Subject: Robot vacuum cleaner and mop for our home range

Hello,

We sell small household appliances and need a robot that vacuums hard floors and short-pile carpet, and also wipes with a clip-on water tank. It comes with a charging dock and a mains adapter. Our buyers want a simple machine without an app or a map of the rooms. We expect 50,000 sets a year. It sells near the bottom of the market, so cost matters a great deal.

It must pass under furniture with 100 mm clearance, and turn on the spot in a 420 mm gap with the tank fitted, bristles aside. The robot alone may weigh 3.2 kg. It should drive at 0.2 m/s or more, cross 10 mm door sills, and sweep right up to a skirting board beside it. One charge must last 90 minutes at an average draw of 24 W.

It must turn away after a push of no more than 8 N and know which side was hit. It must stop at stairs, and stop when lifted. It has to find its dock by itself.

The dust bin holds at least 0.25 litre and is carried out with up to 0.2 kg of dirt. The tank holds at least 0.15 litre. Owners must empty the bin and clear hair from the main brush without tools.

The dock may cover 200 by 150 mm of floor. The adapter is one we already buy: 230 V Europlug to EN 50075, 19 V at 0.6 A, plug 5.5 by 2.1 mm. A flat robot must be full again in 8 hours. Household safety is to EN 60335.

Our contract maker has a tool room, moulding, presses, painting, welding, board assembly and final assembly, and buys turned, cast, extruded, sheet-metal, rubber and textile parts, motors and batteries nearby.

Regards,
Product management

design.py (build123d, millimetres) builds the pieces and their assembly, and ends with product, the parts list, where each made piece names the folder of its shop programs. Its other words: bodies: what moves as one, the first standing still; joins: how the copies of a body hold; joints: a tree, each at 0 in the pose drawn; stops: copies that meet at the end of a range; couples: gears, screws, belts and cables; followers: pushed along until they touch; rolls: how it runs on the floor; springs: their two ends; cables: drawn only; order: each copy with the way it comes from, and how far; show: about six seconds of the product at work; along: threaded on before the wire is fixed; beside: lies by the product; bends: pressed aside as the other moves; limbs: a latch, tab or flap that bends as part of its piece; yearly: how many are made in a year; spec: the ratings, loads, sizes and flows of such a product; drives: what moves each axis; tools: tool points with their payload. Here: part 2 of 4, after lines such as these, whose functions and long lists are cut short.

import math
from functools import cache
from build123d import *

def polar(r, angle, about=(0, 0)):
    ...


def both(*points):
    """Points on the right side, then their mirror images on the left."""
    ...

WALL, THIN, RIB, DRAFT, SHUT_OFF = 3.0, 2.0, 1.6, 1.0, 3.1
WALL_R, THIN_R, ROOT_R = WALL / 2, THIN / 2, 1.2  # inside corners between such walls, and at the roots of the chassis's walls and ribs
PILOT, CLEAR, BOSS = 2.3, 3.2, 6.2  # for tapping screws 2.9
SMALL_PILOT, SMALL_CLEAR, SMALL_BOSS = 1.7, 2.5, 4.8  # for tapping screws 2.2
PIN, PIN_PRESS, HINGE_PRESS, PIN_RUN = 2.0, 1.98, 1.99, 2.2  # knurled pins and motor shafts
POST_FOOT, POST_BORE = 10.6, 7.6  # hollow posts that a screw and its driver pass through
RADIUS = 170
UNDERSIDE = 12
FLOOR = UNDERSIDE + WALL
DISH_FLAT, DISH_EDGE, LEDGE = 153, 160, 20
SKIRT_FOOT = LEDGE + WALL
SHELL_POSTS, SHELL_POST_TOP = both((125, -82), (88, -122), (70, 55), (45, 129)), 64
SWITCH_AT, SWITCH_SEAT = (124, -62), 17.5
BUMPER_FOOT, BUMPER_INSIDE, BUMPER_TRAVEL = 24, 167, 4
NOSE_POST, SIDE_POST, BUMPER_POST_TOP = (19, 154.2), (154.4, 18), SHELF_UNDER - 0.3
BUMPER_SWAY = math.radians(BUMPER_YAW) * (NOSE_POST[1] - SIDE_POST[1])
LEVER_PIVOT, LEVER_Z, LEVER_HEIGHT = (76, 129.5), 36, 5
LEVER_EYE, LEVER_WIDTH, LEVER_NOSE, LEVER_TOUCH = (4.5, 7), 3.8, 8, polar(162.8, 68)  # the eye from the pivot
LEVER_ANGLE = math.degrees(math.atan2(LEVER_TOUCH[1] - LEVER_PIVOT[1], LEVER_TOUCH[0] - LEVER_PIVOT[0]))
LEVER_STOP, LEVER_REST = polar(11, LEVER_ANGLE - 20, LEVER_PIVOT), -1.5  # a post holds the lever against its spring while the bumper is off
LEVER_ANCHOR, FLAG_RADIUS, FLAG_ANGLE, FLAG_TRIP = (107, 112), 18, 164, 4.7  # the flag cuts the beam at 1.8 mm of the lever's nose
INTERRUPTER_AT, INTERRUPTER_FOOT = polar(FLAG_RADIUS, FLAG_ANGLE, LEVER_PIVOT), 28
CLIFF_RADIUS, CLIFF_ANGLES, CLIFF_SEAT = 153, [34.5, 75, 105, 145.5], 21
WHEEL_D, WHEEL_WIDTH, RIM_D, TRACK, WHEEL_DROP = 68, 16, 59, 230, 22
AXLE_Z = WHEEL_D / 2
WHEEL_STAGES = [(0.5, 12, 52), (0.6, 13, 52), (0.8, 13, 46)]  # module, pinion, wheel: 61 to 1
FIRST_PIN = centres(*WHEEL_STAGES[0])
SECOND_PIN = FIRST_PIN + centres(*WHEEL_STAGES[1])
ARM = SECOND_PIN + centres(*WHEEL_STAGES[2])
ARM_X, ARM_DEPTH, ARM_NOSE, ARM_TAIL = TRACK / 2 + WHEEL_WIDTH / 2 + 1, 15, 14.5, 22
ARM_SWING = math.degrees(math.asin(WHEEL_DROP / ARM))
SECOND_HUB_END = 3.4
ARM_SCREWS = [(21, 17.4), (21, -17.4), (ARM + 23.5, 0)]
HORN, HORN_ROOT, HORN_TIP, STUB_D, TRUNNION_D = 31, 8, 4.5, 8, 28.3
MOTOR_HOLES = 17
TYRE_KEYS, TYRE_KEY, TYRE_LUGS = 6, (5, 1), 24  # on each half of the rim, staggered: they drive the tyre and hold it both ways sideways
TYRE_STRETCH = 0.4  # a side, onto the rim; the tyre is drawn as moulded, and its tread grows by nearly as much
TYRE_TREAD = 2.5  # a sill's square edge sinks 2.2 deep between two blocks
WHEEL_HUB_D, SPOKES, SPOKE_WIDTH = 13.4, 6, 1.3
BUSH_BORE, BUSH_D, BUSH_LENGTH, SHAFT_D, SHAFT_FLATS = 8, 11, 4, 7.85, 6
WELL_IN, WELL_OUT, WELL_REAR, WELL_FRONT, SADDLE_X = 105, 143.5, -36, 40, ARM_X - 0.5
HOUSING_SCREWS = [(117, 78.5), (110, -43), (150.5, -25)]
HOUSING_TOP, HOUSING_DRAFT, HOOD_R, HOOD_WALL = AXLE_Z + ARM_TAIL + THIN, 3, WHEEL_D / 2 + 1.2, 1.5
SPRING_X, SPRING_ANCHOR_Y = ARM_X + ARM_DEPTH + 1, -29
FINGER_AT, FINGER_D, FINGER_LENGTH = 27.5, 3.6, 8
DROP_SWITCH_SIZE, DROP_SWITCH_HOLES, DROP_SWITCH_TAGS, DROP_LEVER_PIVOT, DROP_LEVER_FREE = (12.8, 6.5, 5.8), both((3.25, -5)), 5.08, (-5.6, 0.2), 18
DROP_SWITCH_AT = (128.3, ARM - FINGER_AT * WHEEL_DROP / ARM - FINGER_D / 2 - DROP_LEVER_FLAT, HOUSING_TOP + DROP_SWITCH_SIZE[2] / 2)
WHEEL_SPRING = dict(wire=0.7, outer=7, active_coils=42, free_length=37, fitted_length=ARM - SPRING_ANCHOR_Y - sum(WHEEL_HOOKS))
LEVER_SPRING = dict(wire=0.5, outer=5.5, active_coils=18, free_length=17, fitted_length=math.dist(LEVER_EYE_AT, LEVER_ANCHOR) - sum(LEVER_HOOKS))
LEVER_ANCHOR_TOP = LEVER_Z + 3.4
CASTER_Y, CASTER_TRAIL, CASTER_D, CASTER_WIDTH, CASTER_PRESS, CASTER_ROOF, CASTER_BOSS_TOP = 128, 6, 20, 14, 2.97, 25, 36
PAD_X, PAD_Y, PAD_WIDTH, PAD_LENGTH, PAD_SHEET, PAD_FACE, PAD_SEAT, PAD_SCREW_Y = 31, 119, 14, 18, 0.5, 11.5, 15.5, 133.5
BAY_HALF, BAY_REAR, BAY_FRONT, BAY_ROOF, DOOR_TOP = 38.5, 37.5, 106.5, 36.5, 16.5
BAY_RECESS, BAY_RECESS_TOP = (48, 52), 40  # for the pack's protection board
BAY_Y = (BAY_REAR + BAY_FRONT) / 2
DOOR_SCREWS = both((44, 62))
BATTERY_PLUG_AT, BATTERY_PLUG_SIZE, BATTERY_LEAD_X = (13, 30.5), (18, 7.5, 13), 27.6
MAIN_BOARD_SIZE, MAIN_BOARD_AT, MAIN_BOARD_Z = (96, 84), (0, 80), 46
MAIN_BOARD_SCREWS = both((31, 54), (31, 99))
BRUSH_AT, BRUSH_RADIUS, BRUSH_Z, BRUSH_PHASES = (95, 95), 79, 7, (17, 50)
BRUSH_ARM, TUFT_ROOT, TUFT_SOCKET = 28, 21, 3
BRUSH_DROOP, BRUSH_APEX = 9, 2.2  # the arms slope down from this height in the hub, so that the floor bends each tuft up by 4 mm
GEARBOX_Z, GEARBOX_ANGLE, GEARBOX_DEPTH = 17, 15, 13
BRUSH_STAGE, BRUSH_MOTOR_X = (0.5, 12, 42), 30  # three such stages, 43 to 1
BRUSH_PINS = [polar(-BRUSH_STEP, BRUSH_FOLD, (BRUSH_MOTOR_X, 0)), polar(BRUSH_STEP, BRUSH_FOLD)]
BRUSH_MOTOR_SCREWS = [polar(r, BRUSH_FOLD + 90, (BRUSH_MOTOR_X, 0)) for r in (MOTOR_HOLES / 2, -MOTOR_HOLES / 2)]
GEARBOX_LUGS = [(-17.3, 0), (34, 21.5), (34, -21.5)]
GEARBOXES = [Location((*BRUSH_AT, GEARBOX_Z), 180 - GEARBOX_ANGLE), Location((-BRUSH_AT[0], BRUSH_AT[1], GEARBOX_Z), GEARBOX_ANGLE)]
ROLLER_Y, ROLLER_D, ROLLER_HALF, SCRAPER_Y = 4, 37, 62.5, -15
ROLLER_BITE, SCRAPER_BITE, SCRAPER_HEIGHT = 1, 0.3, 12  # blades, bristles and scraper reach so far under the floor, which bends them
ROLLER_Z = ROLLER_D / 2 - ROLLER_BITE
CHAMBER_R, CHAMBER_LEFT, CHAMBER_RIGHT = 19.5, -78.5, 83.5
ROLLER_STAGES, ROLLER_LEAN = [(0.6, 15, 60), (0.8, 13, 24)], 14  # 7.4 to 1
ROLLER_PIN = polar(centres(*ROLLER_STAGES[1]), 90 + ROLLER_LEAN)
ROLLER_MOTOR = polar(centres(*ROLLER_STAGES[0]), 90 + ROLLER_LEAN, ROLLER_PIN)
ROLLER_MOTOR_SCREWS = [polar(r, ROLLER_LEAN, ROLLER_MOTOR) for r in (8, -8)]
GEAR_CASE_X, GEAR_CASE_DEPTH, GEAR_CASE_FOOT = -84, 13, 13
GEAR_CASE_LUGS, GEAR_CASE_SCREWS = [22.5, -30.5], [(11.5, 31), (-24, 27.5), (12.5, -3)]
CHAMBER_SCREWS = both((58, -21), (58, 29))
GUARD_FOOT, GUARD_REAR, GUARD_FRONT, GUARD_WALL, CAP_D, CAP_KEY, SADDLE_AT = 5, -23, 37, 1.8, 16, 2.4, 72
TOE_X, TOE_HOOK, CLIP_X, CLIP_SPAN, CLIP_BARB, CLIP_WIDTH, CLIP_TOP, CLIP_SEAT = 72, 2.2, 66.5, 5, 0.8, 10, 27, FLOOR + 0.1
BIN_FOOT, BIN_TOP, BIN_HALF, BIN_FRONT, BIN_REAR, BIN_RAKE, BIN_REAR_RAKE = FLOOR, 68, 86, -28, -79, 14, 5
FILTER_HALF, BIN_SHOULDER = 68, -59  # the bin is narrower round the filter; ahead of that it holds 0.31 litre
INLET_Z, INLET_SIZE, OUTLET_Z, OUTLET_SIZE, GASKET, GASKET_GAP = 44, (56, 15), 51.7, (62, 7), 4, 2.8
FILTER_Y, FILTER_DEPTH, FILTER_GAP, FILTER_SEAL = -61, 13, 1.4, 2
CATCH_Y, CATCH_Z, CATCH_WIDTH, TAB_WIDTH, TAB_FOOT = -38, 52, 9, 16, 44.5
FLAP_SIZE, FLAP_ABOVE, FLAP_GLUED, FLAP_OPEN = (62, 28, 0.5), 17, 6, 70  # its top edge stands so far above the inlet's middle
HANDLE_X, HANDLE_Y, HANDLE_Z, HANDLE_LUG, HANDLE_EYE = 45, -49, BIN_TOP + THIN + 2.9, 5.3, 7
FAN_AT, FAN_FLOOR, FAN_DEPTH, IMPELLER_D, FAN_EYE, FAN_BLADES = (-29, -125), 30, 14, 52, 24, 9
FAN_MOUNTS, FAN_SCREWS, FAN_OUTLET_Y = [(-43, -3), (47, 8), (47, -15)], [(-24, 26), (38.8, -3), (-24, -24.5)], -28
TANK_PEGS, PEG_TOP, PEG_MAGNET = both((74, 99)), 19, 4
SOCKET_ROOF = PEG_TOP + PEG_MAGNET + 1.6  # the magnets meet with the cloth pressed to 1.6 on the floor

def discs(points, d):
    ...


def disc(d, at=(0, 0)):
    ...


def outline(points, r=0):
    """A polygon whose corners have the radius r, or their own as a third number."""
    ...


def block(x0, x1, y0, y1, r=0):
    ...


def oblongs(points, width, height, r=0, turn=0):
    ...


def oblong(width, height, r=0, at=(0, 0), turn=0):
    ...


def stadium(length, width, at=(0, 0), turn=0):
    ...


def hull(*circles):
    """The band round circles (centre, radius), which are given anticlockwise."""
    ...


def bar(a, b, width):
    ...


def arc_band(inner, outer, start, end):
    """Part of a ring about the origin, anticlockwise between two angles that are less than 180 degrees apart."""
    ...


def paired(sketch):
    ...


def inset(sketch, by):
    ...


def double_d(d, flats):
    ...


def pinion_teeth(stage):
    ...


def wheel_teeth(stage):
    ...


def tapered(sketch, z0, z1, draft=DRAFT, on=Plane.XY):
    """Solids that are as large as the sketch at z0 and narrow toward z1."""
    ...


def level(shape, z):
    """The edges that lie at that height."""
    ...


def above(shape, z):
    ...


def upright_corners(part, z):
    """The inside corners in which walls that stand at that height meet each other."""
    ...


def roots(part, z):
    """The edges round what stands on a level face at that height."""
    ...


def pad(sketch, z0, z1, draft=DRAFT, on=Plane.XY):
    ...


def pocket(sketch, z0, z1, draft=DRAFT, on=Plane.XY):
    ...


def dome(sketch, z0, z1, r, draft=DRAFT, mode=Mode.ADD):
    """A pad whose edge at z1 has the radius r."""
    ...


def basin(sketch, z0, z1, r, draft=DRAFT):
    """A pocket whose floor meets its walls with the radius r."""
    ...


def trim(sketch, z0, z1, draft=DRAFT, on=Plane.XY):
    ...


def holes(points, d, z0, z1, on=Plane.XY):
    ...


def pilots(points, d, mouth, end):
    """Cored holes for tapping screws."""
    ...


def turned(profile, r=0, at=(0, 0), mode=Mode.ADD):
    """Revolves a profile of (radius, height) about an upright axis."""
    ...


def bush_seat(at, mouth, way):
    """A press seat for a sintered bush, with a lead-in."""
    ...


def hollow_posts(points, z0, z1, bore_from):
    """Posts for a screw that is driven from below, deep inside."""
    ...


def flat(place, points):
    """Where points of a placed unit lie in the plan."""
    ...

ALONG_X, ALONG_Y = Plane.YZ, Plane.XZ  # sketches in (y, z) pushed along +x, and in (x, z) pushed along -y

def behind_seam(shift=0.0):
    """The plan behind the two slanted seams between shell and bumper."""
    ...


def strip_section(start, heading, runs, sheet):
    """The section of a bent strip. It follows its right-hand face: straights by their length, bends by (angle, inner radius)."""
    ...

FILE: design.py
# ---- Chassis ----

DISH = [(0, UNDERSIDE), (DISH_FLAT, UNDERSIDE), (DISH_EDGE, LEDGE)]
CLIFFS = [Location(polar(CLIFF_RADIUS, angle), angle + 90) for angle in CLIFF_ANGLES]
GEAR_CASE_PLACE = Location(Plane((GEAR_CASE_X, ROLLER_Y, ROLLER_Z), x_dir=(0, -1, 0), z_dir=(-1, 0, 0)))
GEAR_CASE_BOSSES = [(GEAR_CASE_X - GEAR_CASE_DEPTH / 2, ROLLER_Y - x) for x in GEAR_CASE_LUGS]
FAN_PLACE = Location((*FAN_AT, FAN_FLOOR))
BIN_GATE = (0, (BIN_FRONT + BIN_REAR) / 2)
GATE_SINK, GATES = 0.5, {"second cluster": 4.2, "brush cluster": 8.85}  # on x, off the faces that run against others
GEARBOX_SEAT, GROMMET_SEAT = GEARBOX_Z + GEARBOX_DEPTH - THIN, FAN_FLOOR - 2.5


def well_outside():
    return outline([(WELL_IN - WALL, WELL_REAR - WALL, 3), (WELL_OUT + WALL, WELL_REAR - WALL, 3), (WELL_OUT + WALL, 67), (136, 77.5), (SADDLE_X - WALL, 77.5),
                    (SADDLE_X - WALL, WELL_FRONT + WALL), (WELL_IN - WALL, WELL_FRONT + WALL, 3)])


def well_inside(front, margin=0.0, r=1):
    near, far, rear = WELL_IN + margin, WELL_OUT - margin, WELL_REAR + margin
    return outline([(near, rear, r), (far, rear, r), (far, front), (SADDLE_X + margin, front), (SADDLE_X + margin, WELL_FRONT - margin), (near, WELL_FRONT - margin, r)])


def bay_plan():
    return block(-BAY_HALF, BAY_HALF, BAY_REAR, BAY_FRONT, 2)


def bay_notch():
    """The pack's plug is drawn out through it."""
    return tapered(block(-4, BATTERY_LEAD_X + 4, BAY_REAR - 6, BAY_REAR + 4, 2.5), BAY_ROOF + WALL, FLOOR + 1, 4)


def saddles(side):
    """The half bearings in which an arm swings: round its trunnion inboard, round its stub outboard."""
    holes([(ARM, AXLE_Z)], TRUNNION_D + 0.3, side * (SADDLE_X - WALL - 1), side * (SADDLE_X + 1), ALONG_X)
    holes([(ARM, AXLE_Z)], STUB_D + 0.3, side * (WELL_OUT - 1), side * (WELL_OUT + WALL + 1), ALONG_X)


def pillars(points, top):
    """Screw bosses on the chassis floor. Tall ones are cored from below."""
    pad(discs(points, BOSS + 0.6), FLOOR, top, 0.6)
    pilots(points, PILOT, top, top - 10)
    if top > FLOOR + 14:
        pocket(discs(points, 3.6), UNDERSIDE, top - 11.5, 0.6)


def make_chassis():
    sockets = [(x, -y) for x, y in TANK_PEGS]
    caster, bay, recess = (0, CASTER_Y), bay_plan(), oblong(*BAY_RECESS, 2, (0, BAY_Y))
    door_ears = oblongs([(x * 42 / 44, y) for x, y in DOOR_SCREWS], 13, 9.6, 2)
    pad_screws, pad_roof = both((PAD_X, PAD_SCREW_Y)), PAD_SEAT + PAD_SHEET
    pad_feet = oblongs(both((PAD_X, PAD_SCREW_Y - 0.8)), PAD_WIDTH + 0.6, 12, 0.3)
    sleeves = [(both(LEVER_PIVOT), LEVER_Z - LEVER_HEIGHT / 2, LEVER_Z + LEVER_HEIGHT / 2 + 0.3), (both(LEVER_ANCHOR), LEVER_Z - 3.5, LEVER_ANCHOR_TOP),
               (flat(FAN_PLACE, FAN_MOUNTS), GROMMET_SEAT, GROMMET_SEAT + 7)]
    ribs = [(bar((70, -67), (96, -67), THIN), 30), (bar((BAY_HALF + 1.5, 45), (WELL_IN - 1.5, 37), THIN), 30), (bar((82, -99.7), (121.3, -83.5), THIN), 40), (bar((50, -85.3), (50, -143), THIN), 25),
            (bar((0, -103), (66, -103), THIN), 25), (outline([(95, -94.5), (97, -93.7), (97, -32, 1.5), (WELL_IN - 1.5, -32), (WELL_IN - 1.5, -30), (95, -30, 3.5)]), AXLE_Z - 0.5)]
    with BuildPart() as chassis:
        # The floor, and what is blended into it: wheel wells, bin guides, ribs, and domes over what is reached from below
        pad(disc(2 * RADIUS), UNDERSIDE, FLOOR, 0)
        pad(paired(well_outside()), FLOOR, AXLE_Z, 0.6)
        pad(paired(block(FILTER_HALF + 0.4, FILTER_HALF + 2.9, -86.5, BIN_SHOULDER - 3) + block(48, FILTER_HALF + 2.9, -86.5, -84)), FLOOR, 61.5, 0.6)
        pad(block(-49, 49, -86.5, -84), FLOOR, 42, 0.6)
        for plan, top in ribs:
            pad(paired(plan), FLOOR, top, 0.6)
        dome(inset(bay, -WALL), FLOOR, BAY_ROOF + WALL, ROOT_R + WALL)
        pad(oblongs(DOOR_SCREWS, 13, 14, 3), FLOOR, DOOR_TOP + WALL)
        dome(disc(42, caster), FLOOR, CASTER_ROOF + WALL, ROOT_R + THIN)
        pad(discs(sockets, 19.6), FLOOR, SOCKET_ROOF + 5)
        pad(paired(disc(POST_FOOT, SHELL_POSTS[0])), FLOOR, SHELL_POST_TOP, 0.6)
        fillet(upright_corners(chassis.part, FLOOR), WALL_R)
        fillet([edge for edge in level(chassis, FLOOR) if edge.length < 2 * RADIUS], ROOT_R)
        pocket(paired(well_inside(90)), FLOOR, AXLE_Z + 1, -0.6)
        # Dished rim
        trim(disc(2 * DISH_EDGE - 1), UNDERSIDE, SHELL_POST_TOP, 0)
        turned([(148, UNDERSIDE), *DISH[1:], (DISH_EDGE - 0.1, SKIRT_FOOT), (158, SKIRT_FOOT), (157.8, 21, WALL_R), (152, FLOOR, WALL_R), (148, FLOOR)])
        pad(paired(arc_band(158, DISH_EDGE - 0.1, 31, 79)), SKIRT_FOOT, 32, 0.6)
        # Low stops for the bin, sensor pockets and shallow domes
        pad(oblongs([(0, BIN_REAR - 1.6)], 70, 2) + oblongs(both((46, BIN_FRONT + 2.2)), 14, 2), FLOOR, FLOOR + 3)
        pad(discs(both(LEVER_STOP), 3.6), FLOOR, LEVER_Z + LEVER_HEIGHT / 2, 0.6)
        for place in CLIFFS:
            pad(oblong(19.4, 11.4, 1.5), FLOOR, CLIFF_SEAT + 8, 0.6, place)
        pad(paired(oblong(15.8, 9.4, 1.5, INTERRUPTER_AT, FLAG_ANGLE)), FLOOR, INTERRUPTER_FOOT + 2.5, 0.6)
        pad(inset(recess, -THIN), BAY_ROOF, BAY_RECESS_TOP + THIN)
        pad(disc(11.6, caster), CASTER_ROOF, CASTER_BOSS_TOP)
        pad(inset(pad_feet, -THIN), FLOOR, pad_roof + THIN)
        pad(oblong(28, 22, 3, SWITCH_AT), FLOOR, SWITCH_SEAT + THIN)
        # Bosses
        hollow_posts(SHELL_POSTS, FLOOR, SHELL_POST_TOP, UNDERSIDE)
        for screw, wall in zip(HOUSING_SCREWS, [(121.8, 75.5), (110, -37.9), (145.4, -25)]):
            pad(paired(bar(screw, wall, 3)), FLOOR, AXLE_Z - 1, 0.6)
        pillars(both(*HOUSING_SCREWS), AXLE_Z)
        pillars([p for place in GEARBOXES for p in flat(place, GEARBOX_LUGS)], GEARBOX_SEAT)
        pillars(GEAR_CASE_BOSSES, ROLLER_Z + GEAR_CASE_FOOT)
        pad(discs(pad_screws, BOSS + 0.3), pad_roof + 1, pad_roof + 11.5)
        pilots(pad_screws, PILOT, pad_roof - 1, pad_roof + 9.7)
        for points, seat, top in sleeves:
            pad(discs(points, 8), FLOOR, seat, 0.6)
            pad(discs(points, 5), seat, top, 0.6)
            pilots(points, SMALL_PILOT, top, top - 7.5)
            pocket(discs(points, 4.2), UNDERSIDE, seat - 3.5, 0.6)
        pad(discs(MAIN_BOARD_SCREWS, BOSS), BAY_ROOF + 1, MAIN_BOARD_Z)
        pilots(MAIN_BOARD_SCREWS, PILOT, MAIN_BOARD_Z, MAIN_BOARD_Z - 8.5)
        pad(discs(DOOR_SCREWS, BOSS + 0.3), DOOR_TOP + 1, DOOR_TOP + 10.5)
        pilots(DOOR_SCREWS, PILOT, DOOR_TOP - 1, DOOR_TOP + 8.7)
        turned([*DISH[1:], (180, LEDGE), (180, UNDERSIDE)], mode=Mode.SUBTRACT)
        # Ledge and lip that the shell's skirt stands on, and the walls that back it
        with BuildPart():
            turned([(157.9, LEDGE), (157.9, 17.6), (DISH_EDGE, LEDGE, WALL), (RADIUS + 0.1, LEDGE), (RADIUS, SKIRT_FOOT), (166.7, SKIRT_FOOT), (166.4, 26), (164.9, 26), (164.7, SKIRT_FOOT, 1), (159, SKIRT_FOOT)])
            with BuildPart(mode=Mode.INTERSECT):
                for end in (30, FLOOR):
                    pad(behind_seam(-2), LEDGE, end)
        with BuildPart():
            turned([(158, SKIRT_FOOT - 1), (162.5, SKIRT_FOOT - 1), (162.5, SKIRT_FOOT), (160.8, SKIRT_FOOT, WALL_R), (160.35, 66), (158.45, 66), (158, SKIRT_FOOT)])
            trim(paired(arc_band(150, RADIUS, -63, -28) + arc_band(150, RADIUS, -16, -4)), SKIRT_FOOT - 1, 66, 0.6)
        # Rooms and openings
        basin(bay, UNDERSIDE, BAY_ROOF, ROOT_R)
        pocket(recess, BAY_ROOF, BAY_RECESS_TOP)
        pocket(door_ears, UNDERSIDE, DOOR_TOP)
        add(bay_notch(), mode=Mode.SUBTRACT)
        pocket(oblong(BATTERY_PLUG_SIZE[0] + 1, BATTERY_PLUG_SIZE[1] + 0.4, 1, BATTERY_PLUG_AT), FLOOR, FLOOR + THIN, -DRAFT)  # the plug's seat
        pocket(disc(10, BIN_GATE), FLOOR, FLOOR - 0.8)  # clears the scar of the bin's gate
        basin(disc(37.2, caster), UNDERSIDE, CASTER_ROOF, ROOT_R)
        pocket(disc(7.2, caster), CASTER_ROOF, CASTER_BOSS_TOP, 0.6)
        pocket(discs(sockets, 15.4), UNDERSIDE, SOCKET_ROOF)
        holes(sockets, 10.15, SOCKET_ROOF, SOCKET_ROOF + 3)
        pocket(oblong(24, 18, 1.5, SWITCH_AT), UNDERSIDE, SWITCH_SEAT)
        pocket(oblong(19.2, 12.9, 0, SWITCH_AT), SWITCH_SEAT, SWITCH_SEAT + THIN, 0)  # cut-out for a KCD1 rocker switch
        pocket(paired(well_inside(55.5, 0.3)), 19, UNDERSIDE, 0.6)
        saddles(1)
        saddles(-1)
        pocket(block(GEAR_CASE_X - GEAR_CASE_DEPTH - 4.5, CHAMBER_RIGHT, ROLLER_Y - CHAMBER_R, ROLLER_Y + CHAMBER_R, 1), FLOOR + ROOT_R, UNDERSIDE, 0)
        holes(CHAMBER_SCREWS, CLEAR, UNDERSIDE, FLOOR)
        toe_slot = block(TOE_X - CLIP_WIDTH / 2 - 0.4, TOE_X + CLIP_WIDTH / 2 + 0.4, GUARD_REAR - 0.25, GUARD_REAR + 5.1, 0.3)
        clip_slot = block(CLIP_X - GUARD_WALL - 0.4, CLIP_X + CLIP_SPAN + 0.1, GUARD_FRONT - CLIP_WIDTH - 0.4, GUARD_FRONT + 1.6, 0.3)
        pocket(paired(toe_slot + clip_slot), FLOOR, UNDERSIDE, 0)
        holes(both(BRUSH_AT), 15.2, UNDERSIDE, FLOOR)
        pocket(pad_feet, UNDERSIDE, pad_roof)
        pocket(oblongs(both((PAD_X, PAD_Y - PAD_LENGTH / 2 + 0.5)), PAD_WIDTH + 0.6, 1.7, 0.2), FLOOR + ROOT_R, UNDERSIDE, 0)
        for place in CLIFFS:
            pocket(oblong(16.4, 8.4), CLIFF_SEAT + 8, CLIFF_SEAT, 0.6, place)
            pocket(oblong(14, 6, 1), CLIFF_SEAT, UNDERSIDE - 1, 0.6, place)
        pocket(paired(oblong(12.6, 6.2, 0, INTERRUPTER_AT, FLAG_ANGLE)), INTERRUPTER_FOOT + 2.5, INTERRUPTER_FOOT, 0)
        pocket(paired(oblong(11, 4.6, 1, INTERRUPTER_AT, FLAG_ANGLE)), INTERRUPTER_FOOT, FLOOR, 0.6)
        (front_x, front_y), (side_x, side_y) = NOSE_POST, SIDE_POST
        pocket(paired(bar((front_x, front_y - BUMPER_TRAVEL), (front_x + 1, 175), 12) + block(side_x - BUMPER_SWAY - 5.9, 175, side_y - BUMPER_TRAVEL - 6, side_y + 8, 5)), 24, UNDERSIDE - 1, 0.6)
    return chassis.part


def make_battery_door():
    with BuildPart() as door:
        pad(block(-BAY_HALF + 0.4, BAY_HALF - 0.4, BAY_REAR + 0.4, BAY_FRONT - 0.7, 2), DOOR_TOP, UNDERSIDE)
        pad(oblongs([(x * 42 / 44, y) for x, y in DOOR_SCREWS], 12, 8.8, 2), DOOR_TOP, DOOR_TOP - THIN)
        pocket(oblongs(both((18.3, BAY_Y + 16.3), (18.3, BAY_Y - 16.3)), 35, 31, 1), DOOR_TOP, UNDERSIDE + THIN)
        holes(DOOR_SCREWS, CLEAR, UNDERSIDE, DOOR_TOP)
    return door.part


PAD_BEND = 0.5
PAD_RUNS = [10, (90, PAD_BEND), PAD_LENGTH - 2 * (PAD_BEND + PAD_SHEET), (90, PAD_BEND), PAD_SEAT - PAD_FACE - 2 * PAD_BEND - PAD_SHEET, (-90, PAD_BEND), 9]
PAD_START = (-PAD_LENGTH / 2, PAD_RUNS[0] + PAD_BEND + PAD_SHEET)


def make_charging_pad():
    """Its face lies on the chassis. The long leg reaches inside for the lead; the foot is screwed into a recess."""
    with BuildPart() as contact:
        pad(strip_section(PAD_START, -90, PAD_RUNS, PAD_SHEET), -PAD_WIDTH / 2, PAD_WIDTH / 2, 0, ALONG_Y)
        holes([(PAD_SCREW_Y - PAD_Y, 0)], CLEAR, 1, 20)
    return contact.part


def make_caster_fork():
    axle, roof = (-CASTER_TRAIL, CASTER_D / 2), CASTER_ROOF - 0.5
    cheek = outline([(-12.5, roof - 1), (axle[0] - 4, 3, 3.4), (0, 3, 3.4), (20, 19.5), (19, roof - 1)])  # its slope lifts the roller onto a sill
    with BuildPart() as fork:
        pad(disc(35.6), roof, 14)
        fillet(level(fork, roof), ROOT_R)
        pocket(disc(32.4), 14, roof - 2.2)
        with BuildPart():
            pad(cheek, -11, 11, 0, ALONG_X)
            trim(oblongs(both((CASTER_WIDTH / 2 + 1.75, 0)), 3.1, 60) & disc(34.4), roof, 0, 0.6)
        pad(disc(11), roof, CASTER_ROOF)
        pad(disc(7), CASTER_ROOF, CASTER_BOSS_TOP + 0.3, 0.6)
        pilots([(0, 0)], PILOT, CASTER_BOSS_TOP + 0.3, CASTER_ROOF)
        holes([axle], CASTER_PRESS, -15, 15, ALONG_X)
    return fork.part


def make_caster_roller():
    half, r = CASTER_WIDTH / 2, CASTER_D / 2
    with BuildPart() as roller:
        turned([(1.6, -half), (3.3, -half), (3.5, -1), (r - 3.2, -1), (r - 3, -half), (r - 1.2, -half, 0.8), (r - 0.3, -3.5), (r, 0), (r - 0.3, 3.5), (r - 1.2, half, 0.8), (r - 3, half), (r - 3.2, 1), (3.5, 1), (3.3, half), (1.6, half)])
    return roller.part


def make_bump_lever():
    nose = (LEVER_TOUCH[0] - LEVER_PIVOT[0], LEVER_TOUCH[1] - LEVER_PIVOT[1])
    flag = arc_band(FLAG_RADIUS - 0.7, FLAG_RADIUS + 0.7, LEVER_ANGLE, FLAG_ANGLE - FLAG_TRIP)
    plan = disc(9) + bar((0, 0), nose, LEVER_WIDTH) + disc(LEVER_NOSE, nose) + bar((0, 0), LEVER_EYE, 5.2) + flag
    with BuildPart() as lever:
        for way in (1, -1):
            pad(plan, 0, way * LEVER_HEIGHT / 2, 0.6)
        for way in (1, -1):  # the eye is thin enough for the spring's hook
            pocket(disc(6.4, LEVER_EYE), way * LEVER_HEIGHT / 2, way)
        holes([(0, 0)], 5.2, -3, 3)
        holes([LEVER_EYE], 2.2, -3, 3)
        holes([nose], 4, -3, 3)
    return lever.part


def make_spring(spring):
    with BuildPart() as coils:
        pad(disc(spring["outer"]) - disc(spring["outer"] - 2 * spring["wire"]), 0, spring["fitted_length"], 0)
    return coils.part


def make_wheel_spring():
    return make_spring(WHEEL_SPRING)


def make_lever_spring():
    return make_spring(LEVER_SPRING)


# ---- Wheel modules ----


def arm_plan():
    return hull(((0, 0), ARM_NOSE), ((ARM, 0), ARM_TAIL))


def make_arm_case():
    pins = [(FIRST_PIN, 0), (SECOND_PIN, 0)]
    with BuildPart() as case:
        dome(arm_plan(), ARM_DEPTH, 0, THIN_R + THIN)
        pad(discs(ARM_SCREWS, 5.4), ARM_DEPTH, 0)
        turned([(11, 0), (12.45, 0, 0.8), (12.55, -7), (TRUNNION_D / 2 - 0.1, -7), (TRUNNION_D / 2, 0), (TRUNNION_D / 2 + 0.05, THIN_R + THIN), (11, THIN_R + THIN)])
        basin(inset(arm_plan(), THIN), ARM_DEPTH, THIN, THIN_R)
        pad(disc(5, pins[0]), THIN, THIN + 0.4)
        pad(disc(5, pins[1]), THIN, SECOND_HUB_END - 0.2)
        pad(disc(14.4, (ARM, 0)), THIN, 5.5)
        bush_seat((ARM, 0), 0, 1)
        pocket(disc(BUSH_BORE + 0.6, (ARM, 0)), BUSH_LENGTH, 6, 3)
        holes(pins, PIN_PRESS, 0, SECOND_HUB_END)
        holes([(0, 0)], 6.5, 0, THIN)
        holes([(0, MOTOR_HOLES / 2), (0, -MOTOR_HOLES / 2)], CLEAR, 0, THIN)
        pilots(ARM_SCREWS, SMALL_PILOT, ARM_DEPTH, 3)
    return case.part


def make_arm_cover(side):
    """The right cover (side 1) and the left one (-1) differ in the horn that the spring pulls on."""
    top, eye = ARM_DEPTH + THIN, (0, -HORN)
    with BuildPart() as cover:
        pad(arm_plan() + discs(ARM_SCREWS, 5.4) + hull(((0, 0), HORN_ROOT), (eye, HORN_TIP)), ARM_DEPTH, top)
        pad(disc(FINGER_D, (0, -FINGER_AT)), ARM_DEPTH, ARM_DEPTH - FINGER_LENGTH, 0.6)
        pad(disc(13), top, WELL_OUT - ARM_X - 0.3)
        pad(disc(STUB_D), top, WELL_OUT + WALL - ARM_X, 0)
        pocket(disc(9), ARM_DEPTH, top + 0.3)
        pocket(disc(4), top, top + 3.2)
        pad(disc(14.4, (ARM, 0)), ARM_DEPTH, top - BUSH_LENGTH)
        pad(disc(14.4, (ARM, 0)), top, top + 1)  # a lip that shuts the bush in
        bush_seat((ARM, 0), top - BUSH_LENGTH, 1)
        holes([(ARM, 0)], BUSH_BORE + 0.6, top, top + 1)
        holes([(FIRST_PIN, 0), (SECOND_PIN, 0)], PIN + 0.05, 0, top)
        holes(ARM_SCREWS, SMALL_CLEAR, 0, top)
        holes([eye], 3, 0, top)
        if side < 0:
            mirror(about=Plane.XZ, mode=Mode.REPLACE)
    return cover.part


def make_right_arm_cover():
    return make_arm_cover(1)


def make_left_arm_cover():
    return make_arm_cover(-1)


def make_motor_pinion():
    with BuildPart() as pinion:
        pad(pinion_teeth(WHEEL_STAGES[0]), 0, 3.5, 0)
        holes([(0, 0)], PIN_PRESS, 0, 3.5)
    return pinion.part


def make_first_cluster():
    with BuildPart() as cluster:
        pad(wheel_teeth(WHEEL_STAGES[0]), 2.6, 5.6, 0)
        pad(pinion_teeth(WHEEL_STAGES[1]), 5.6, 9.6, 0)
        pad(disc(4.6), 9.6, ARM_DEPTH - 0.2)
        pocket(disc(21) - disc(11), 5.6, 4.4)
        holes([(0, 0)], PIN_RUN, 0, ARM_DEPTH)
    return cluster.part


def make_second_cluster():
    with BuildPart() as cluster:
        pad(wheel_teeth(WHEEL_STAGES[1]), 6, 9.4, 0)
        pad(pinion_teeth(WHEEL_STAGES[2]), 9.4, 14.5, 0)
        pad(disc(5), 14.5, ARM_DEPTH - 0.2)
        pocket(disc(25.5), 6, 7.4)
        pad(disc(4.8), 7.4, SECOND_HUB_END)
        with PolarLocations(0, 3):  # one of these ribs takes the gate, clear of the case's thrust boss
            pad(bar((0, 0), (GATES["second cluster"], 0), 1.6), 7.4, SECOND_HUB_END)
        holes([(0, 0)], PIN_RUN, 0, ARM_DEPTH)
    return cluster.part


def make_axle_gear():
    with BuildPart() as gear:
        pad(wheel_teeth(WHEEL_STAGES[2]), 10, 14.4, 0)
        pocket(disc(30), 14.4, 12.2)
        pad(disc(10), 12.2, 12.8)
        pad(disc(10), 10, 5.7)
        pad(disc(SHAFT_D), -1, ARM_DEPTH + THIN, 0)
        pad(double_d(SHAFT_D, SHAFT_FLATS), -1, -8, 0.6)
        pocket(disc(4.4), ARM_DEPTH + THIN, 2)
        pilots([(0, 0)], PILOT, -8, 0.6)
    return gear.part


def tyre_keys(width, height, way):
    """The keys on one half of the rim. Each lies under a tread block."""
    with BuildSketch() as plan:
        with PolarLocations(RIM_D / 2, TYRE_KEYS, 0 if way > 0 else 2 * 360 / TYRE_LUGS):
            Rectangle(3, width)
        Circle(RIM_D / 2 + height, mode=Mode.INTERSECT)
    return plan.sketch


def make_wheel():
    half, r = WHEEL_WIDTH / 2, RIM_D / 2
    with BuildSketch() as fields:  # between hub, rim and spokes
        Circle(r - THIN)
        Circle(WHEEL_HUB_D / 2, mode=Mode.SUBTRACT)
        with PolarLocations(r / 2, SPOKES, 180 / SPOKES):
            Rectangle(r, SPOKE_WIDTH, mode=Mode.SUBTRACT)
        fillet(fields.vertices(), THIN_R + 0.5)
    with BuildPart() as wheel:
        turned([(CLEAR / 2, -1), (5.3, -1, 0.5), (5.4, 0.5 - half), (r - 5, 0.5 - half), (r - 4, -half), (r - 0.1, -half), (r, 0), (r - 0.1, half), (r - 4, half), (r - 9, half - 2.5), (10, half - 2.5), (6.5, half), (CLEAR / 2, half)])
        for way in (1, -1):
            basin(fields.sketch, way * half, way * THIN / 2, THIN_R)
            pad(tyre_keys(*TYRE_KEY, way), 0, way * half)
        pocket(double_d(SHAFT_D + 0.1, SHAFT_FLATS + 0.1), half, 1, 0.6)
        pocket(stadium(7.6, 2.8, turn=90), 1, 0.3)  # clears the gate on the axle's end
    return wheel.part


def make_tyre():
    half, r, bore = WHEEL_WIDTH / 2, WHEEL_D / 2, RIM_D / 2 - TYRE_STRETCH
    base = r - TYRE_TREAD
    with BuildPart() as tyre:
        turned([(bore + 0.1, -half), (base - 0.2, -half), (base, 0), (base - 0.2, half), (bore + 0.1, half), (bore, 0)])
        lug = block(base - 0.9, r + 1, -2.3, 2.3) & disc(WHEEL_D)
        for way in (1, -1):  # the tread's gaps run right across, so that a sill's edge gets between the blocks
            with PolarLocations(0, TYRE_LUGS):
                pad(lug, 0, way * (half - 0.3))
            pocket(tyre_keys(TYRE_KEY[0] + 0.2, TYRE_KEY[1] - 0.2, way), way * half, 0)
    return tyre.part


def make_felt_washer():
    with BuildPart() as washer:
        pad(disc(15) - disc(BUSH_BORE), 0, 1, 0)
    return washer.part


HORN_LEAN = math.radians(ARM_SWING) - math.asin((HORN_ROOT - HORN_TIP) / HORN)
HORN_STOP = ARM - (HOUSING_TOP - AXLE_Z) * math.tan(HORN_LEAN) - HORN_ROOT / math.cos(HORN_LEAN)


def make_wheel_housing(side):
    """Closes an arm's bearings, stops it at both ends, hoods its wheel, and carries its spring and drop switch."""
    roof, anchor = HOUSING_TOP - THIN, (SPRING_X, SPRING_ANCHOR_Y)
    with BuildPart() as housing:
        pad(well_outside(), AXLE_Z, HOUSING_TOP, HOUSING_DRAFT)
        for screw, root in zip(HOUSING_SCREWS, [(120.5, 77), (110, -40), (147, -25)]):
            pad(bar(screw, root, 6.6), AXLE_Z, AXLE_Z + WALL)
        basin(well_inside(90, r=WALL_R), AXLE_Z, roof, THIN_R, 0.6)
        saddles(1)
        for wall, foot, mode in ((HOOD_WALL, roof + 1, Mode.ADD), (0, roof - THIN_R, Mode.SUBTRACT)):
            with BuildPart(mode=mode) as hood:
                pad(disc(2 * (HOOD_R + wall), (0, AXLE_Z)), 90, 140, 0, ALONG_X)
                trim(block(WELL_IN + 0.8 - wall, ARM_X + 0.8 + wall, -50, 50), foot, 75)
                fillet(above(hood, foot), HOOD_WALL / 2 + wall)
        fillet(roots(housing, HOUSING_TOP), HOOD_WALL / 2)
        pocket(block(SPRING_X - 1.7, SPRING_X + 1.7, HORN_STOP, 80), roof, HOUSING_TOP, 0)
        pocket(block(SPRING_X - FINGER_LENGTH - 2, SPRING_X, DROP_SWITCH_AT[1] + 0.2, ARM + FINGER_D, 1), roof, HOUSING_TOP, 0)
        pad(discs(flat(Location(DROP_SWITCH_AT), DROP_SWITCH_HOLES), 1.95), HOUSING_TOP, HOUSING_TOP + 5, 0.6)
        pad(disc(5.9, anchor), HOUSING_TOP, AXLE_Z + HORN + 2, 0.6)
        pilots([anchor], PILOT, AXLE_Z + HORN + 2, roof + 1)
        holes(HOUSING_SCREWS, CLEAR, AXLE_Z, AXLE_Z + WALL)
        if side < 0:
            mirror(about=Plane.YZ, mode=Mode.REPLACE)
    return housing.part


def make_right_wheel_housing():
    return make_wheel_housing(1)


def make_left_wheel_housing():
    return make_wheel_housing(-1)




def gearbox_plan():
    return hull(((0, 0), 13.6), (BRUSH_PINS[0], 13.6), ((BRUSH_MOTOR_X, 0), 17.5), (BRUSH_PINS[1], 13.6))


def gearbox_flange():
    return gearbox_plan() + [bar((x, y), (x - 4 * x / abs(x) * (y == 0), y - 5 * y / 21.5), 7) for x, y in GEARBOX_LUGS]


def make_brush_gearbox():
    with BuildPart() as base:
        dome(gearbox_plan(), GEARBOX_DEPTH - THIN, 0, THIN_R + 1.8)
        pad(disc(14.6), 0, -5.5)
        fillet(roots(base, 0), THIN_R)
        pad(gearbox_flange(), GEARBOX_DEPTH, GEARBOX_DEPTH - THIN, 0)
        basin(inset(gearbox_plan(), 1.8), GEARBOX_DEPTH, 1.8, THIN_R)
        pad(disc(4.4, BRUSH_PINS[0]), 1.8, 5.6)
        pad(disc(4.4, BRUSH_PINS[1]), 1.8, 2.1)
        bush_seat((0, 0), -5.5, 1)
        pocket(disc(BUSH_BORE + 0.4), 1.8, BUSH_LENGTH - 5.5)
        pad(disc(4.4, BRUSH_PINS[1]), 0, -1.4)
        holes(BRUSH_PINS, PIN_PRESS, -2, 6)
        pocket(disc(2.4, BRUSH_PINS[0]), 0, 2)
        holes(GEARBOX_LUGS, CLEAR, 0, GEARBOX_DEPTH)
    return base.part

def make_brush_gearbox_lid():
    top = GEARBOX_DEPTH + THIN
    (x0, y0), (x1, y1) = BRUSH_PINS
    with BuildPart() as lid:
        pad(gearbox_flange(), GEARBOX_DEPTH, top)
        pad(disc(4.4, BRUSH_PINS[0]), GEARBOX_DEPTH, 12.7)
        pad(disc(4.4, BRUSH_PINS[1]), GEARBOX_DEPTH, 9.2)
        pad(disc(6.4), GEARBOX_DEPTH, 11.5)
        holes([(0, 0)], 3.2, 0, top)
        holes(BRUSH_PINS[:1], PIN + 0.05, 0, top)
        pocket(stadium(PIN + 0.45, PIN + 0.05, BRUSH_PINS[1], math.degrees(math.atan2(y1 - y0, x1 - x0))), 0, top, 0)
        holes([(BRUSH_MOTOR_X, 0)], 6.5, 0, top)
        holes(BRUSH_MOTOR_SCREWS, 2.2, 0, top)
        holes(GEARBOX_LUGS, CLEAR, 0, top)
    return lid.part


def make_brush_cluster():
    with BuildPart() as cluster:
        pad(pinion_teeth(BRUSH_STAGE), 0, 3.7, 0)
        pad(wheel_teeth(BRUSH_STAGE), 3.7, 6.7, 0)
        pocket(disc(16.4) - disc(5.6), 6.7, 5.5)
        pocket(disc(1.7, (GATES["brush cluster"], 0)), 6.7, 6.7 - GATE_SINK)
        holes([(0, 0)], PIN_RUN, 0, 7)
    return cluster.part


def make_brush_gear():
    with BuildPart() as gear:
        pad(wheel_teeth(BRUSH_STAGE), 2.5, 5.5, 0)
        pad(disc(10.4), 2.5, 2)
        pad(disc(SHAFT_D), 2, -5.6, 0)
        pad(disc(SHAFT_D), -5.6, -6, 30)
        pad(oblong(5, 5, 0.6), -6, -11, 0.6)
        pad(disc(4), 5.5, 11.3)
        pad(disc(3), 11.3, 14.5, 0)
        pilots([(0, 0)], SMALL_PILOT, -11, 3.5)
    return gear.part


def brush_slope(r):
    """The height in the hub of an arm's axis, at that radius."""
    return BRUSH_APEX - r * math.tan(math.radians(BRUSH_DROOP))


def arm_socket_plane(k):
    return Plane((0, 0, BRUSH_APEX), x_dir=(*polar(1, 120 * k + 90), 0), z_dir=(*polar(1, 120 * k), brush_slope(1) - BRUSH_APEX))


def make_brush_hub():
    with BuildPart() as hub:
        turned([(SMALL_CLEAR / 2, -2.5), (2.6, -2.5), (2.7, -3.8), (6.5, -3.8, 1.5), (9, brush_slope(9)), (8.8, 4), (SMALL_CLEAR / 2, 4)])
        for k in range(3):
            pad(disc(5.8), 7, BRUSH_ARM + 2, 0, arm_socket_plane(k))
            pocket(disc(TUFT_SOCKET), TUFT_ROOT, BRUSH_ARM + 2, 0, arm_socket_plane(k))
        trim(disc(2 * BRUSH_ARM), -10, 10, 0)
        pocket(oblong(5.05, 5.05, 0.5), 4, -1, 0.6)
    return hub.part


def make_tuft():
    """It is straight when free, and drawn as the floor bends it."""
    middle, tip = (BRUSH_ARM + BRUSH_RADIUS) / 2, 0.7 - BRUSH_Z
    bent = brush_slope(middle) + 5 / 16 * (tip - brush_slope(BRUSH_RADIUS))
    with BuildPart() as tuft:
        for r, z, wide, high in ((BRUSH_ARM, brush_slope(BRUSH_ARM), 1.6, 1.55), (middle, bent, 3, 1.1), (BRUSH_RADIUS, tip, 4.5, 0.7)):
            with BuildSketch(Plane.YZ.offset(r)):
                with Locations((0, z)):
                    Ellipse(wide, high)
        loft()
        pad(disc(TUFT_SOCKET - 0.06), TUFT_ROOT, BRUSH_ARM + 0.7, 0, arm_socket_plane(0))
    return tuft.part


# ---- Main roller and its drive ----


def bin_front(z):
    return BIN_FRONT + (z - BIN_FOOT) * math.tan(math.radians(BIN_RAKE))


def bin_rear(z):
    return BIN_REAR - (z - BIN_FOOT) * math.tan(math.radians(BIN_REAR_RAKE))


def lofted(low, z0, high, z1, mode=Mode.ADD):
    loft([low.face().moved(Location((0, 0, z0))), high.face().moved(Location((0, 0, z1)))], ruled=True, mode=mode)


def arch(half, top, foot=FLOOR):
    return outline([(ROLLER_Y - half - 0.2, foot), (ROLLER_Y + half + 0.2, foot), (ROLLER_Y + half - 0.3, top, half - 0.6), (ROLLER_Y - half + 0.3, top, half - 0.6)])


def inlet_window():
    return oblong(*INLET_SIZE, 5, (0, INLET_Z))


def outlet_window():
    return oblong(*OUTLET_SIZE, 3, (0, OUTLET_Z))


def chamber_outside():
    with BuildPart() as outside:
        pad(arch(CHAMBER_R + THIN, ROLLER_Z + CHAMBER_R + THIN), -100, 100, 0, ALONG_X)
        trim(block(CHAMBER_LEFT - THIN, CHAMBER_RIGHT + THIN, -50, 50), FLOOR, 50, 2.1)
        fillet(above(outside, FLOOR), THIN_R + THIN)
    return outside.part


def make_roller_chamber():
    face = lambda z: bin_front(z) + GASKET_GAP
    with BuildPart() as chamber:
        add(chamber_outside())
        with BuildPart() as riser:
            lofted(block(-35, 35, face(FLOOR), 22), FLOOR, block(-33.5, 33.5, face(57), -4), 57)
            fillet(above(riser, FLOOR), WALL_R)
        fillet(above(chamber, FLOOR), THIN_R)
        pad(discs(CHAMBER_SCREWS, BOSS + 0.3) + oblongs([(x, (y + ROLLER_Y) / 2) for x, y in CHAMBER_SCREWS], 1.8, 25), FLOOR, FLOOR + 10)
        with BuildPart(mode=Mode.SUBTRACT) as room:
            pad(arch(CHAMBER_R, ROLLER_Z + CHAMBER_R), -100, 100, 0, ALONG_X)
            trim(block(CHAMBER_LEFT, CHAMBER_RIGHT, -50, 50), FLOOR, 50, 2.1)
            pocket(block(SADDLE_AT, SADDLE_AT + 2.2, -50, 50), 40, FLOOR, 0.6)
            fillet(above(room, FLOOR), THIN_R)
        with BuildPart(mode=Mode.SUBTRACT) as airway:
            lofted(block(-33, 33, face(FLOOR) + 2.1, 19.5), FLOOR, block(-31.5, 31.5, face(55) + 2.1, -5.2), 55)
            fillet(above(airway, FLOOR), THIN_R)
        pocket(arch(CHAMBER_R, ROLLER_Z + CHAMBER_R) & block(-50, 50, 0, ROLLER_Z + 0.1), SADDLE_AT - 2, SADDLE_AT + 4, 0, ALONG_X)
        holes([(ROLLER_Y, ROLLER_Z)], CAP_D + 0.1, SADDLE_AT - 1, SADDLE_AT + 4, ALONG_X)
        pocket(arch(7.6, ROLLER_Z + 7.6), CHAMBER_LEFT - 3, CHAMBER_LEFT + 1, 0, ALONG_X)
        pocket(inlet_window(), -face(INLET_Z) - 4.5, 40, 0, ALONG_Y)
        pilots(CHAMBER_SCREWS, PILOT, FLOOR, FLOOR + 8.2)
    return chamber.part


def gear_case_plan():
    return hull(((0, 0), 12.7), (ROLLER_PIN, 21.1), (ROLLER_MOTOR, 14.5), (ROLLER_PIN, 21.1))


def make_roller_gear_case():
    with BuildPart() as case:
        dome(gear_case_plan(), GEAR_CASE_DEPTH, 0, THIN)
        pad(disc(14.6), 0, -6)
        fillet(roots(case, 0), THIN_R)
        pad(discs(GEAR_CASE_SCREWS, 5.4), GEAR_CASE_DEPTH, 0)
        pad(block(GEAR_CASE_LUGS[1] - 4, GEAR_CASE_LUGS[0] + 4, GEAR_CASE_FOOT, GEAR_CASE_FOOT + 2.7), GEAR_CASE_DEPTH, 2, 0.6)
        basin(inset(gear_case_plan(), THIN), GEAR_CASE_DEPTH, THIN, THIN_R)
        pad(disc(5, ROLLER_PIN), THIN, THIN + 0.3)
        bush_seat((0, 0), -6, 1)
        bush_seat((0, 0), THIN, -1)
        pad(disc(5, ROLLER_PIN), 0, -1.6)
        holes([ROLLER_PIN], PIN_PRESS, -2, 3)
        holes([ROLLER_MOTOR], 10.1, 0, THIN)
        holes(ROLLER_MOTOR_SCREWS, 2.7, 0, THIN)
        pilots(GEAR_CASE_SCREWS, SMALL_PILOT, GEAR_CASE_DEPTH, 3)
        holes([(x, GEAR_CASE_DEPTH / 2) for x in GEAR_CASE_LUGS], CLEAR, -GEAR_CASE_FOOT + 1, -GEAR_CASE_FOOT - 4, ALONG_Y)
    return case.part


def make_gear_case_cover():
    top = GEAR_CASE_DEPTH + THIN
    with BuildPart() as cover:
        pad(gear_case_plan() + discs(GEAR_CASE_SCREWS, 5.4), GEAR_CASE_DEPTH, top)
        pad(inset(gear_case_plan(), THIN + 0.1) - inset(gear_case_plan(), THIN + 1.3), GEAR_CASE_DEPTH, GEAR_CASE_DEPTH - 0.8)
        holes([ROLLER_PIN], PIN + 0.05, 0, top)
        holes(GEAR_CASE_SCREWS, SMALL_CLEAR, 0, top)
    return cover.part


def make_roller_pinion():
    with BuildPart() as pinion:
        pad(pinion_teeth(ROLLER_STAGES[0]), 0, 4.5, 0)
        holes([(0, 0)], 2.28, 0, 4.5)
    return pinion.part


def make_roller_cluster():
    with BuildPart() as cluster:
        pad(pinion_teeth(ROLLER_STAGES[1]), 2.5, 7.9, 0)
        pad(wheel_teeth(ROLLER_STAGES[0]), 7.9, 11.7, 0)
        pocket(disc(30), 11.7, 9.9)
        pad(disc(5.4), 9.9, GEAR_CASE_DEPTH - 0.2)
        holes([(0, 0)], PIN_RUN, 0, GEAR_CASE_DEPTH)
    return cluster.part


def make_roller_gear():
    with BuildPart() as gear:
        pad(wheel_teeth(ROLLER_STAGES[1]), 2.6, 7.3, 0)
        pad(disc(10), 2.6, 2.2)
        pad(disc(SHAFT_D), 2.2, -5.3, 0)
        pad(double_d(SHAFT_D - 0.6, SHAFT_FLATS), -5.3, -10.3)
        pocket(disc(12.6), 7.3, 5)
        pocket(disc(4), 5, -2.6)
        pilots([(0, 0)], SMALL_PILOT, -10.3, -4)
    return gear.part


def make_drive_socket():
    with BuildPart() as socket:
        pad(disc(13), -6.3, -18.9)
        pocket(double_d(SHAFT_D - 0.5, SHAFT_FLATS + 0.1), -6.3, -10.3)
        pocket(oblong(6.5, 6.5, 0.5), -18.9, -11.9)
        holes([(0, 0)], SMALL_CLEAR, -12, -10)
    return socket.part


CORE_D, CORE_BORE, SLOT_WIDTH, SLOT_FLOOR = 18, 8, 4, 5.6  # dovetail slots, which the plugs' flanges close
CORE_OUTLINE = [p for k in range(4) for p in [polar(math.hypot(r, y), 90 * k + math.degrees(math.atan2(y, r))) for r, y in [(SLOT_FLOOR, -SLOT_WIDTH / 2), (SLOT_FLOOR, SLOT_WIDTH / 2)]]
                + [polar(CORE_D / 2, 90 * k + a) for a in (8.4, 21, 33, 45, 57, 69, 81.6)]]
BLADE_OUTLINE = [(SLOT_FLOOR, -2), (8.9, -1.3), (10.5, -0.7), (ROLLER_D / 2, -0.5), (ROLLER_D / 2, 0.5), (10.5, 0.7), (8.9, 1.3), (SLOT_FLOOR, 2)]


def make_roller_core():
    with BuildPart() as core:
        pad(outline(CORE_OUTLINE) - oblong(CORE_BORE, CORE_BORE), -ROLLER_HALF, ROLLER_HALF, 0)
    return core.part


def make_roller_blade():
    with BuildPart() as blade:
        pad(outline(BLADE_OUTLINE), -ROLLER_HALF, ROLLER_HALF, 0)
    return blade.part


def make_bristle_strip():
    with BuildPart() as strip:
        pad(outline([(SLOT_FLOOR, -1.9), (9, -1.2), (9, 1.2), (SLOT_FLOOR, 1.9)]), -ROLLER_HALF, ROLLER_HALF, 0)
        pad(outline([(9, -0.7), (ROLLER_D / 2 - 0.1, -1), (ROLLER_D / 2 - 0.1, 1), (9, 0.7)]), -ROLLER_HALF + 0.5, ROLLER_HALF - 0.5, 0)
        pocket(oblongs([(20, 6.2 * k) for k in range(-9, 10)], 22, 2.2), -3, 3, 0, ALONG_Y)
    return strip.part


def make_roller_plug(driven):
    with BuildPart() as plug:
        pad(disc(22), 0, THIN)
        pad(oblong(CORE_BORE - 0.15, CORE_BORE - 0.15, 0.6), 0, -6, 0)
        if driven:
            pad(oblong(6.1, 6.1, 0.8), THIN, THIN + 5.2)
        else:
            turned([(0, THIN), (2.5, THIN), (2.5, THIN + 7.5), (2.2, THIN + 9.5), (0, THIN + 9.5)])
        pocket(oblong(4.4, 4.4, 0.6), -6, -0.5)
        pocket(disc(2.2), -1, THIN + (3.5 if driven else 8), 0.6)
    return plug.part


def make_drive_plug():
    return make_roller_plug(True)


def make_idle_plug():
    return make_roller_plug(False)


def make_bearing_cap():
    with BuildPart() as cap:
        turned([(2.6, 2.5), (2.9, 0), (4.2, 0), (4.4, 10), (6, 10), (6.2, 0), (CAP_D / 2 - 0.15, 0), (CAP_D / 2, 12), (0, 12), (0, 10), (2.6, 10)])
        pad(oblong(13, CAP_KEY), 12, 13.3)
    return cap.part


def guard_plan(r=3):
    shoulder = GUARD_FRONT - CLIP_WIDTH - 1
    return outline([(-80, GUARD_REAR, r), (87, GUARD_REAR, r), (87, shoulder, 4), (CLIP_X, shoulder), (CLIP_X, GUARD_FRONT), (-CLIP_X, GUARD_FRONT), (-CLIP_X, shoulder), (-80, shoulder, 4)])


def guard_catches():
    """The plan of the toes and the latches, from the rim's inner face outward; the mould shuts off on their sides."""
    reach = (CLIP_SEAT - UNDERSIDE) * math.tan(math.radians(SHUT_OFF))
    toe = block(TOE_X - CLIP_WIDTH / 2, TOE_X + CLIP_WIDTH / 2, GUARD_REAR - TOE_HOOK - reach, GUARD_REAR + GUARD_WALL)
    return paired(toe + block(CLIP_X - GUARD_WALL, CLIP_X + CLIP_SPAN + CLIP_BARB + reach, GUARD_FRONT - CLIP_WIDTH, GUARD_FRONT))


def make_roller_guard():
    floor, outer = GUARD_FOOT + GUARD_WALL, CLIP_X + CLIP_SPAN
    toe = outline([(GUARD_REAR, UNDERSIDE), (GUARD_REAR + 3, UNDERSIDE), (GUARD_REAR + 3, CLIP_SEAT + 1.9), (GUARD_REAR - 3, CLIP_SEAT + 1.9), (GUARD_REAR - 3, CLIP_SEAT), (GUARD_REAR - 0.05, CLIP_SEAT)])
    clip = outline([(CLIP_X - GUARD_WALL, UNDERSIDE), (CLIP_X, UNDERSIDE), (CLIP_X + 0.7, CLIP_TOP - 1.7, 1), (outer - 2, CLIP_TOP - 1.7, 1), (outer - 1.6, GUARD_FOOT), (outer - 0.2, GUARD_FOOT),
                    (outer, CLIP_SEAT), (outer + CLIP_BARB + 0.2, CLIP_SEAT), (outer - 0.1, CLIP_SEAT + 4), (outer - 0.3, CLIP_TOP, 2.6), (CLIP_X - 1, CLIP_TOP, 2.6)])
    with BuildPart() as guard:
        pad(guard_plan(), UNDERSIDE, GUARD_FOOT, 10)
        with BuildPart():  # runners that lift it over a sill
            pad(outline([(GUARD_FRONT - 2, GUARD_FOOT), (GUARD_FRONT - 1, GUARD_FOOT), (GUARD_FRONT + 17, UNDERSIDE - 1), (GUARD_FRONT + 17, UNDERSIDE), (GUARD_FRONT - 2, UNDERSIDE)]), -70, 70, 0, ALONG_X)
            trim(oblongs(both((45, GUARD_FRONT), (61, GUARD_FRONT)), THIN, 50), UNDERSIDE, GUARD_FOOT)
        basin(inset(guard_plan(4), GUARD_WALL), UNDERSIDE, floor, GUARD_WALL / 2, 10)
        pad(block(-66, 66, SCRAPER_Y - GUARD_WALL, SCRAPER_Y), floor, UNDERSIDE - 0.3)
        fillet(roots(guard, floor), GUARD_WALL / 2)
        with BuildPart():
            pad(toe, -80, 80, 0, ALONG_X)
            pad(paired(clip), -GUARD_FRONT, CLIP_WIDTH - GUARD_FRONT, 0, ALONG_Y)
            with BuildPart(mode=Mode.INTERSECT):
                pad(guard_catches(), UNDERSIDE, CLIP_SEAT + 1.9, SHUT_OFF)
                pad(guard_catches() & block(-80, 80, 0, 50), UNDERSIDE, CLIP_TOP, SHUT_OFF)
                pad(guard_catches() & block(-80, 80, 0, 50), UNDERSIDE, GUARD_FOOT, SHUT_OFF)
        pad(block(SADDLE_AT, SADDLE_AT + 2.2, ROLLER_Y - 10.5, ROLLER_Y + 10.5), floor, ROLLER_Z - 2.5, 0.6)
        pad(block(77.3, 79.3, ROLLER_Y - 6, ROLLER_Y + 6), floor, ROLLER_Z - 2.5, 0.6)
        holes([(ROLLER_Y, ROLLER_Z)], CAP_D + 0.1, SADDLE_AT - 1, SADDLE_AT + 3, ALONG_X)
        pocket(block(76, 81, ROLLER_Y - CAP_KEY / 2 - 0.4, ROLLER_Y + CAP_KEY / 2 + 0.4), ROLLER_Z - 2.5, ROLLER_Z - 7, 0.6)
        holes([(ROLLER_Y, ROLLER_Z)], 15.2, -82, -76, ALONG_X)
        pocket(block(-65, 65, SCRAPER_Y, ROLLER_Y + 15.5, 0.5), floor + GUARD_WALL, GUARD_FOOT, 0)
        pocket(oblongs([(x, y - 1) for x, y in CHAMBER_SCREWS if y < 0], 7, 6), UNDERSIDE, UNDERSIDE - 2.8)  # clears the heads of the chamber's screws
    return guard.part


def make_scraper():
    with BuildPart() as scraper:
        pad(oblong(128, SCRAPER_HEIGHT, 0.5), 0, 1, 0)
    return scraper.part


# ---- Dust bin and fan ----

BIN_WALL = THIN


def bin_plan(z, less=0.0):
    side = (BIN_TOP - z) * math.tan(math.radians(DRAFT)) + less
    half = [(FILTER_HALF - side, bin_rear(z) + less, 5 - less), (FILTER_HALF - side, BIN_SHOULDER + side, 1 + less), (BIN_HALF - side, BIN_SHOULDER + side, 5 - less), (BIN_HALF - side, bin_front(z) - less, 5 - less)]
    return outline([*half, *((-x, y, r) for x, y, r in half[::-1])])


TAB_INSIDE = [(BIN_HALF + 0.1, BIN_TOP), (BIN_HALF + 0.3, CATCH_Z - 3), (BIN_HALF + 3.3, TAB_FOOT)]


def make_dust_bin():
    floor = BIN_FOOT + BIN_WALL
    catch = outline([(BIN_HALF - 1, CATCH_Z), (BIN_HALF + 1, CATCH_Z), (BIN_HALF + 1, CATCH_Z + 0.8), (BIN_HALF - 1, CATCH_Z + 5.5)])
    with BuildPart() as tub:
        lofted(bin_plan(BIN_FOOT), BIN_FOOT, bin_plan(BIN_TOP), BIN_TOP)
        fillet(level(tub, BIN_FOOT), THIN_R + 1)
        with BuildPart(mode=Mode.SUBTRACT) as room:
            lofted(bin_plan(floor, BIN_WALL), floor, bin_plan(BIN_TOP, BIN_WALL), BIN_TOP)
            fillet(level(room, floor), THIN_R)
        guides = [(FILTER_HALF - 4, y) for y in (FILTER_Y + 1.1, FILTER_Y - FILTER_DEPTH - 1.1)]
        pad(oblongs(both(*guides), 5.6, 1.9), floor, BIN_TOP - 9, 0.55)
        fillet([edge for edge in tub.edges(Select.NEW) if edge.length > 30], THIN_R)
        pocket(inlet_window(), 0, -bin_front(INLET_Z) + 4.5, 0, ALONG_Y)
        pocket(outlet_window(), -bin_rear(OUTLET_Z) - 3, 100, 0, ALONG_Y)
        pad(paired(catch), -CATCH_Y - CATCH_WIDTH / 2, -CATCH_Y + CATCH_WIDTH / 2, 0, ALONG_Y)
    return tub.part


def make_inlet_flap():
    """Glued along its top edge inside the bin. The air lifts it; when the fan stops it falls shut on the sloping wall."""
    with BuildPart() as flap:
        pad(block(-FLAP_SIZE[0] / 2, FLAP_SIZE[0] / 2, -FLAP_SIZE[1], 0, 2), 0, FLAP_SIZE[2], 0)
    return flap.part


def make_bin_cover():
    """Two tabs hang over catches on the bin's sides; a fingertip under each flared lip frees it and lifts the cover."""
    top = BIN_TOP + THIN
    tab = outline([(BIN_HALF - 1, BIN_TOP), *TAB_INSIDE, (BIN_HALF + 4.5, TAB_FOOT + 0.9), (BIN_HALF + 1.8, CATCH_Z - 2.5), (BIN_HALF + 1.7, top, 1), (BIN_HALF - 1, top)])
    lip = bin_plan(BIN_TOP - 2.5, BIN_WALL + 0.15) - bin_plan(BIN_TOP - 2.5, BIN_WALL + 1.65)
    with BuildPart() as cover:
        pad(bin_plan(BIN_TOP), BIN_TOP, top)
        pad(lip - block(-FILTER_HALF - 4, FILTER_HALF + 4, FILTER_Y - FILTER_DEPTH - 1, BIN_SHOULDER + 6), BIN_TOP, BIN_TOP - 2.5)
        pad(paired(tab), -CATCH_Y - TAB_WIDTH / 2, -CATCH_Y + TAB_WIDTH / 2, 0, ALONG_Y)
        pocket(oblong(CATCH_WIDTH + 1, 5, 0.4, (CATCH_Y, CATCH_Z + 2.35)), -100, 100, 0, ALONG_X)
        lug = outline([(HANDLE_Y - 3.6, top - 1), (HANDLE_Y + 3.6, top - 1), (HANDLE_Y + 2.7, HANDLE_Z + 2.7, 2.4), (HANDLE_Y - 2.7, HANDLE_Z + 2.7, 2.4)])
        pad(lug, HANDLE_X - HANDLE_LUG, HANDLE_X - 0.3, 0, ALONG_X)
        pad(lug, HANDLE_LUG - HANDLE_X, 0.3 - HANDLE_X, 0, ALONG_X)
        holes([(HANDLE_Y, HANDLE_Z)], PIN_PRESS, -50, 50, ALONG_X)
    return cover.part


def make_bin_handle():
    half = HANDLE_Z - BIN_TOP - THIN
    leg = [(HANDLE_X, 26, 6), (HANDLE_X, -half), (HANDLE_X + HANDLE_EYE, -half), (HANDLE_X + HANDLE_EYE, 5, 10), (HANDLE_X + 4, 30, 10)]
    with BuildPart() as handle:
        pad(outline([*leg, *((-x, *rest) for x, *rest in leg[::-1])]), half, -half, 0.6)
        pocket(block(-5, 0, -5, 0) - disc(2 * half - 0.1), -60, 60, 0, ALONG_X)
        holes([(0, 0)], PIN_RUN, -60, 60, ALONG_X)
    return handle.part


def filter_plan(less=0.0, r=0.8):
    """The frame's outline, FILTER_GAP inside the bin all round. Origin on the bin's floor, y up."""
    less += FILTER_GAP
    height, top = BIN_TOP - BIN_FOOT - BIN_WALL, FILTER_HALF - BIN_WALL - less
    foot = top - height * math.tan(math.radians(DRAFT))
    return outline([(-foot, less), (foot, less), (top, height - less), (-top, height - less)], r)
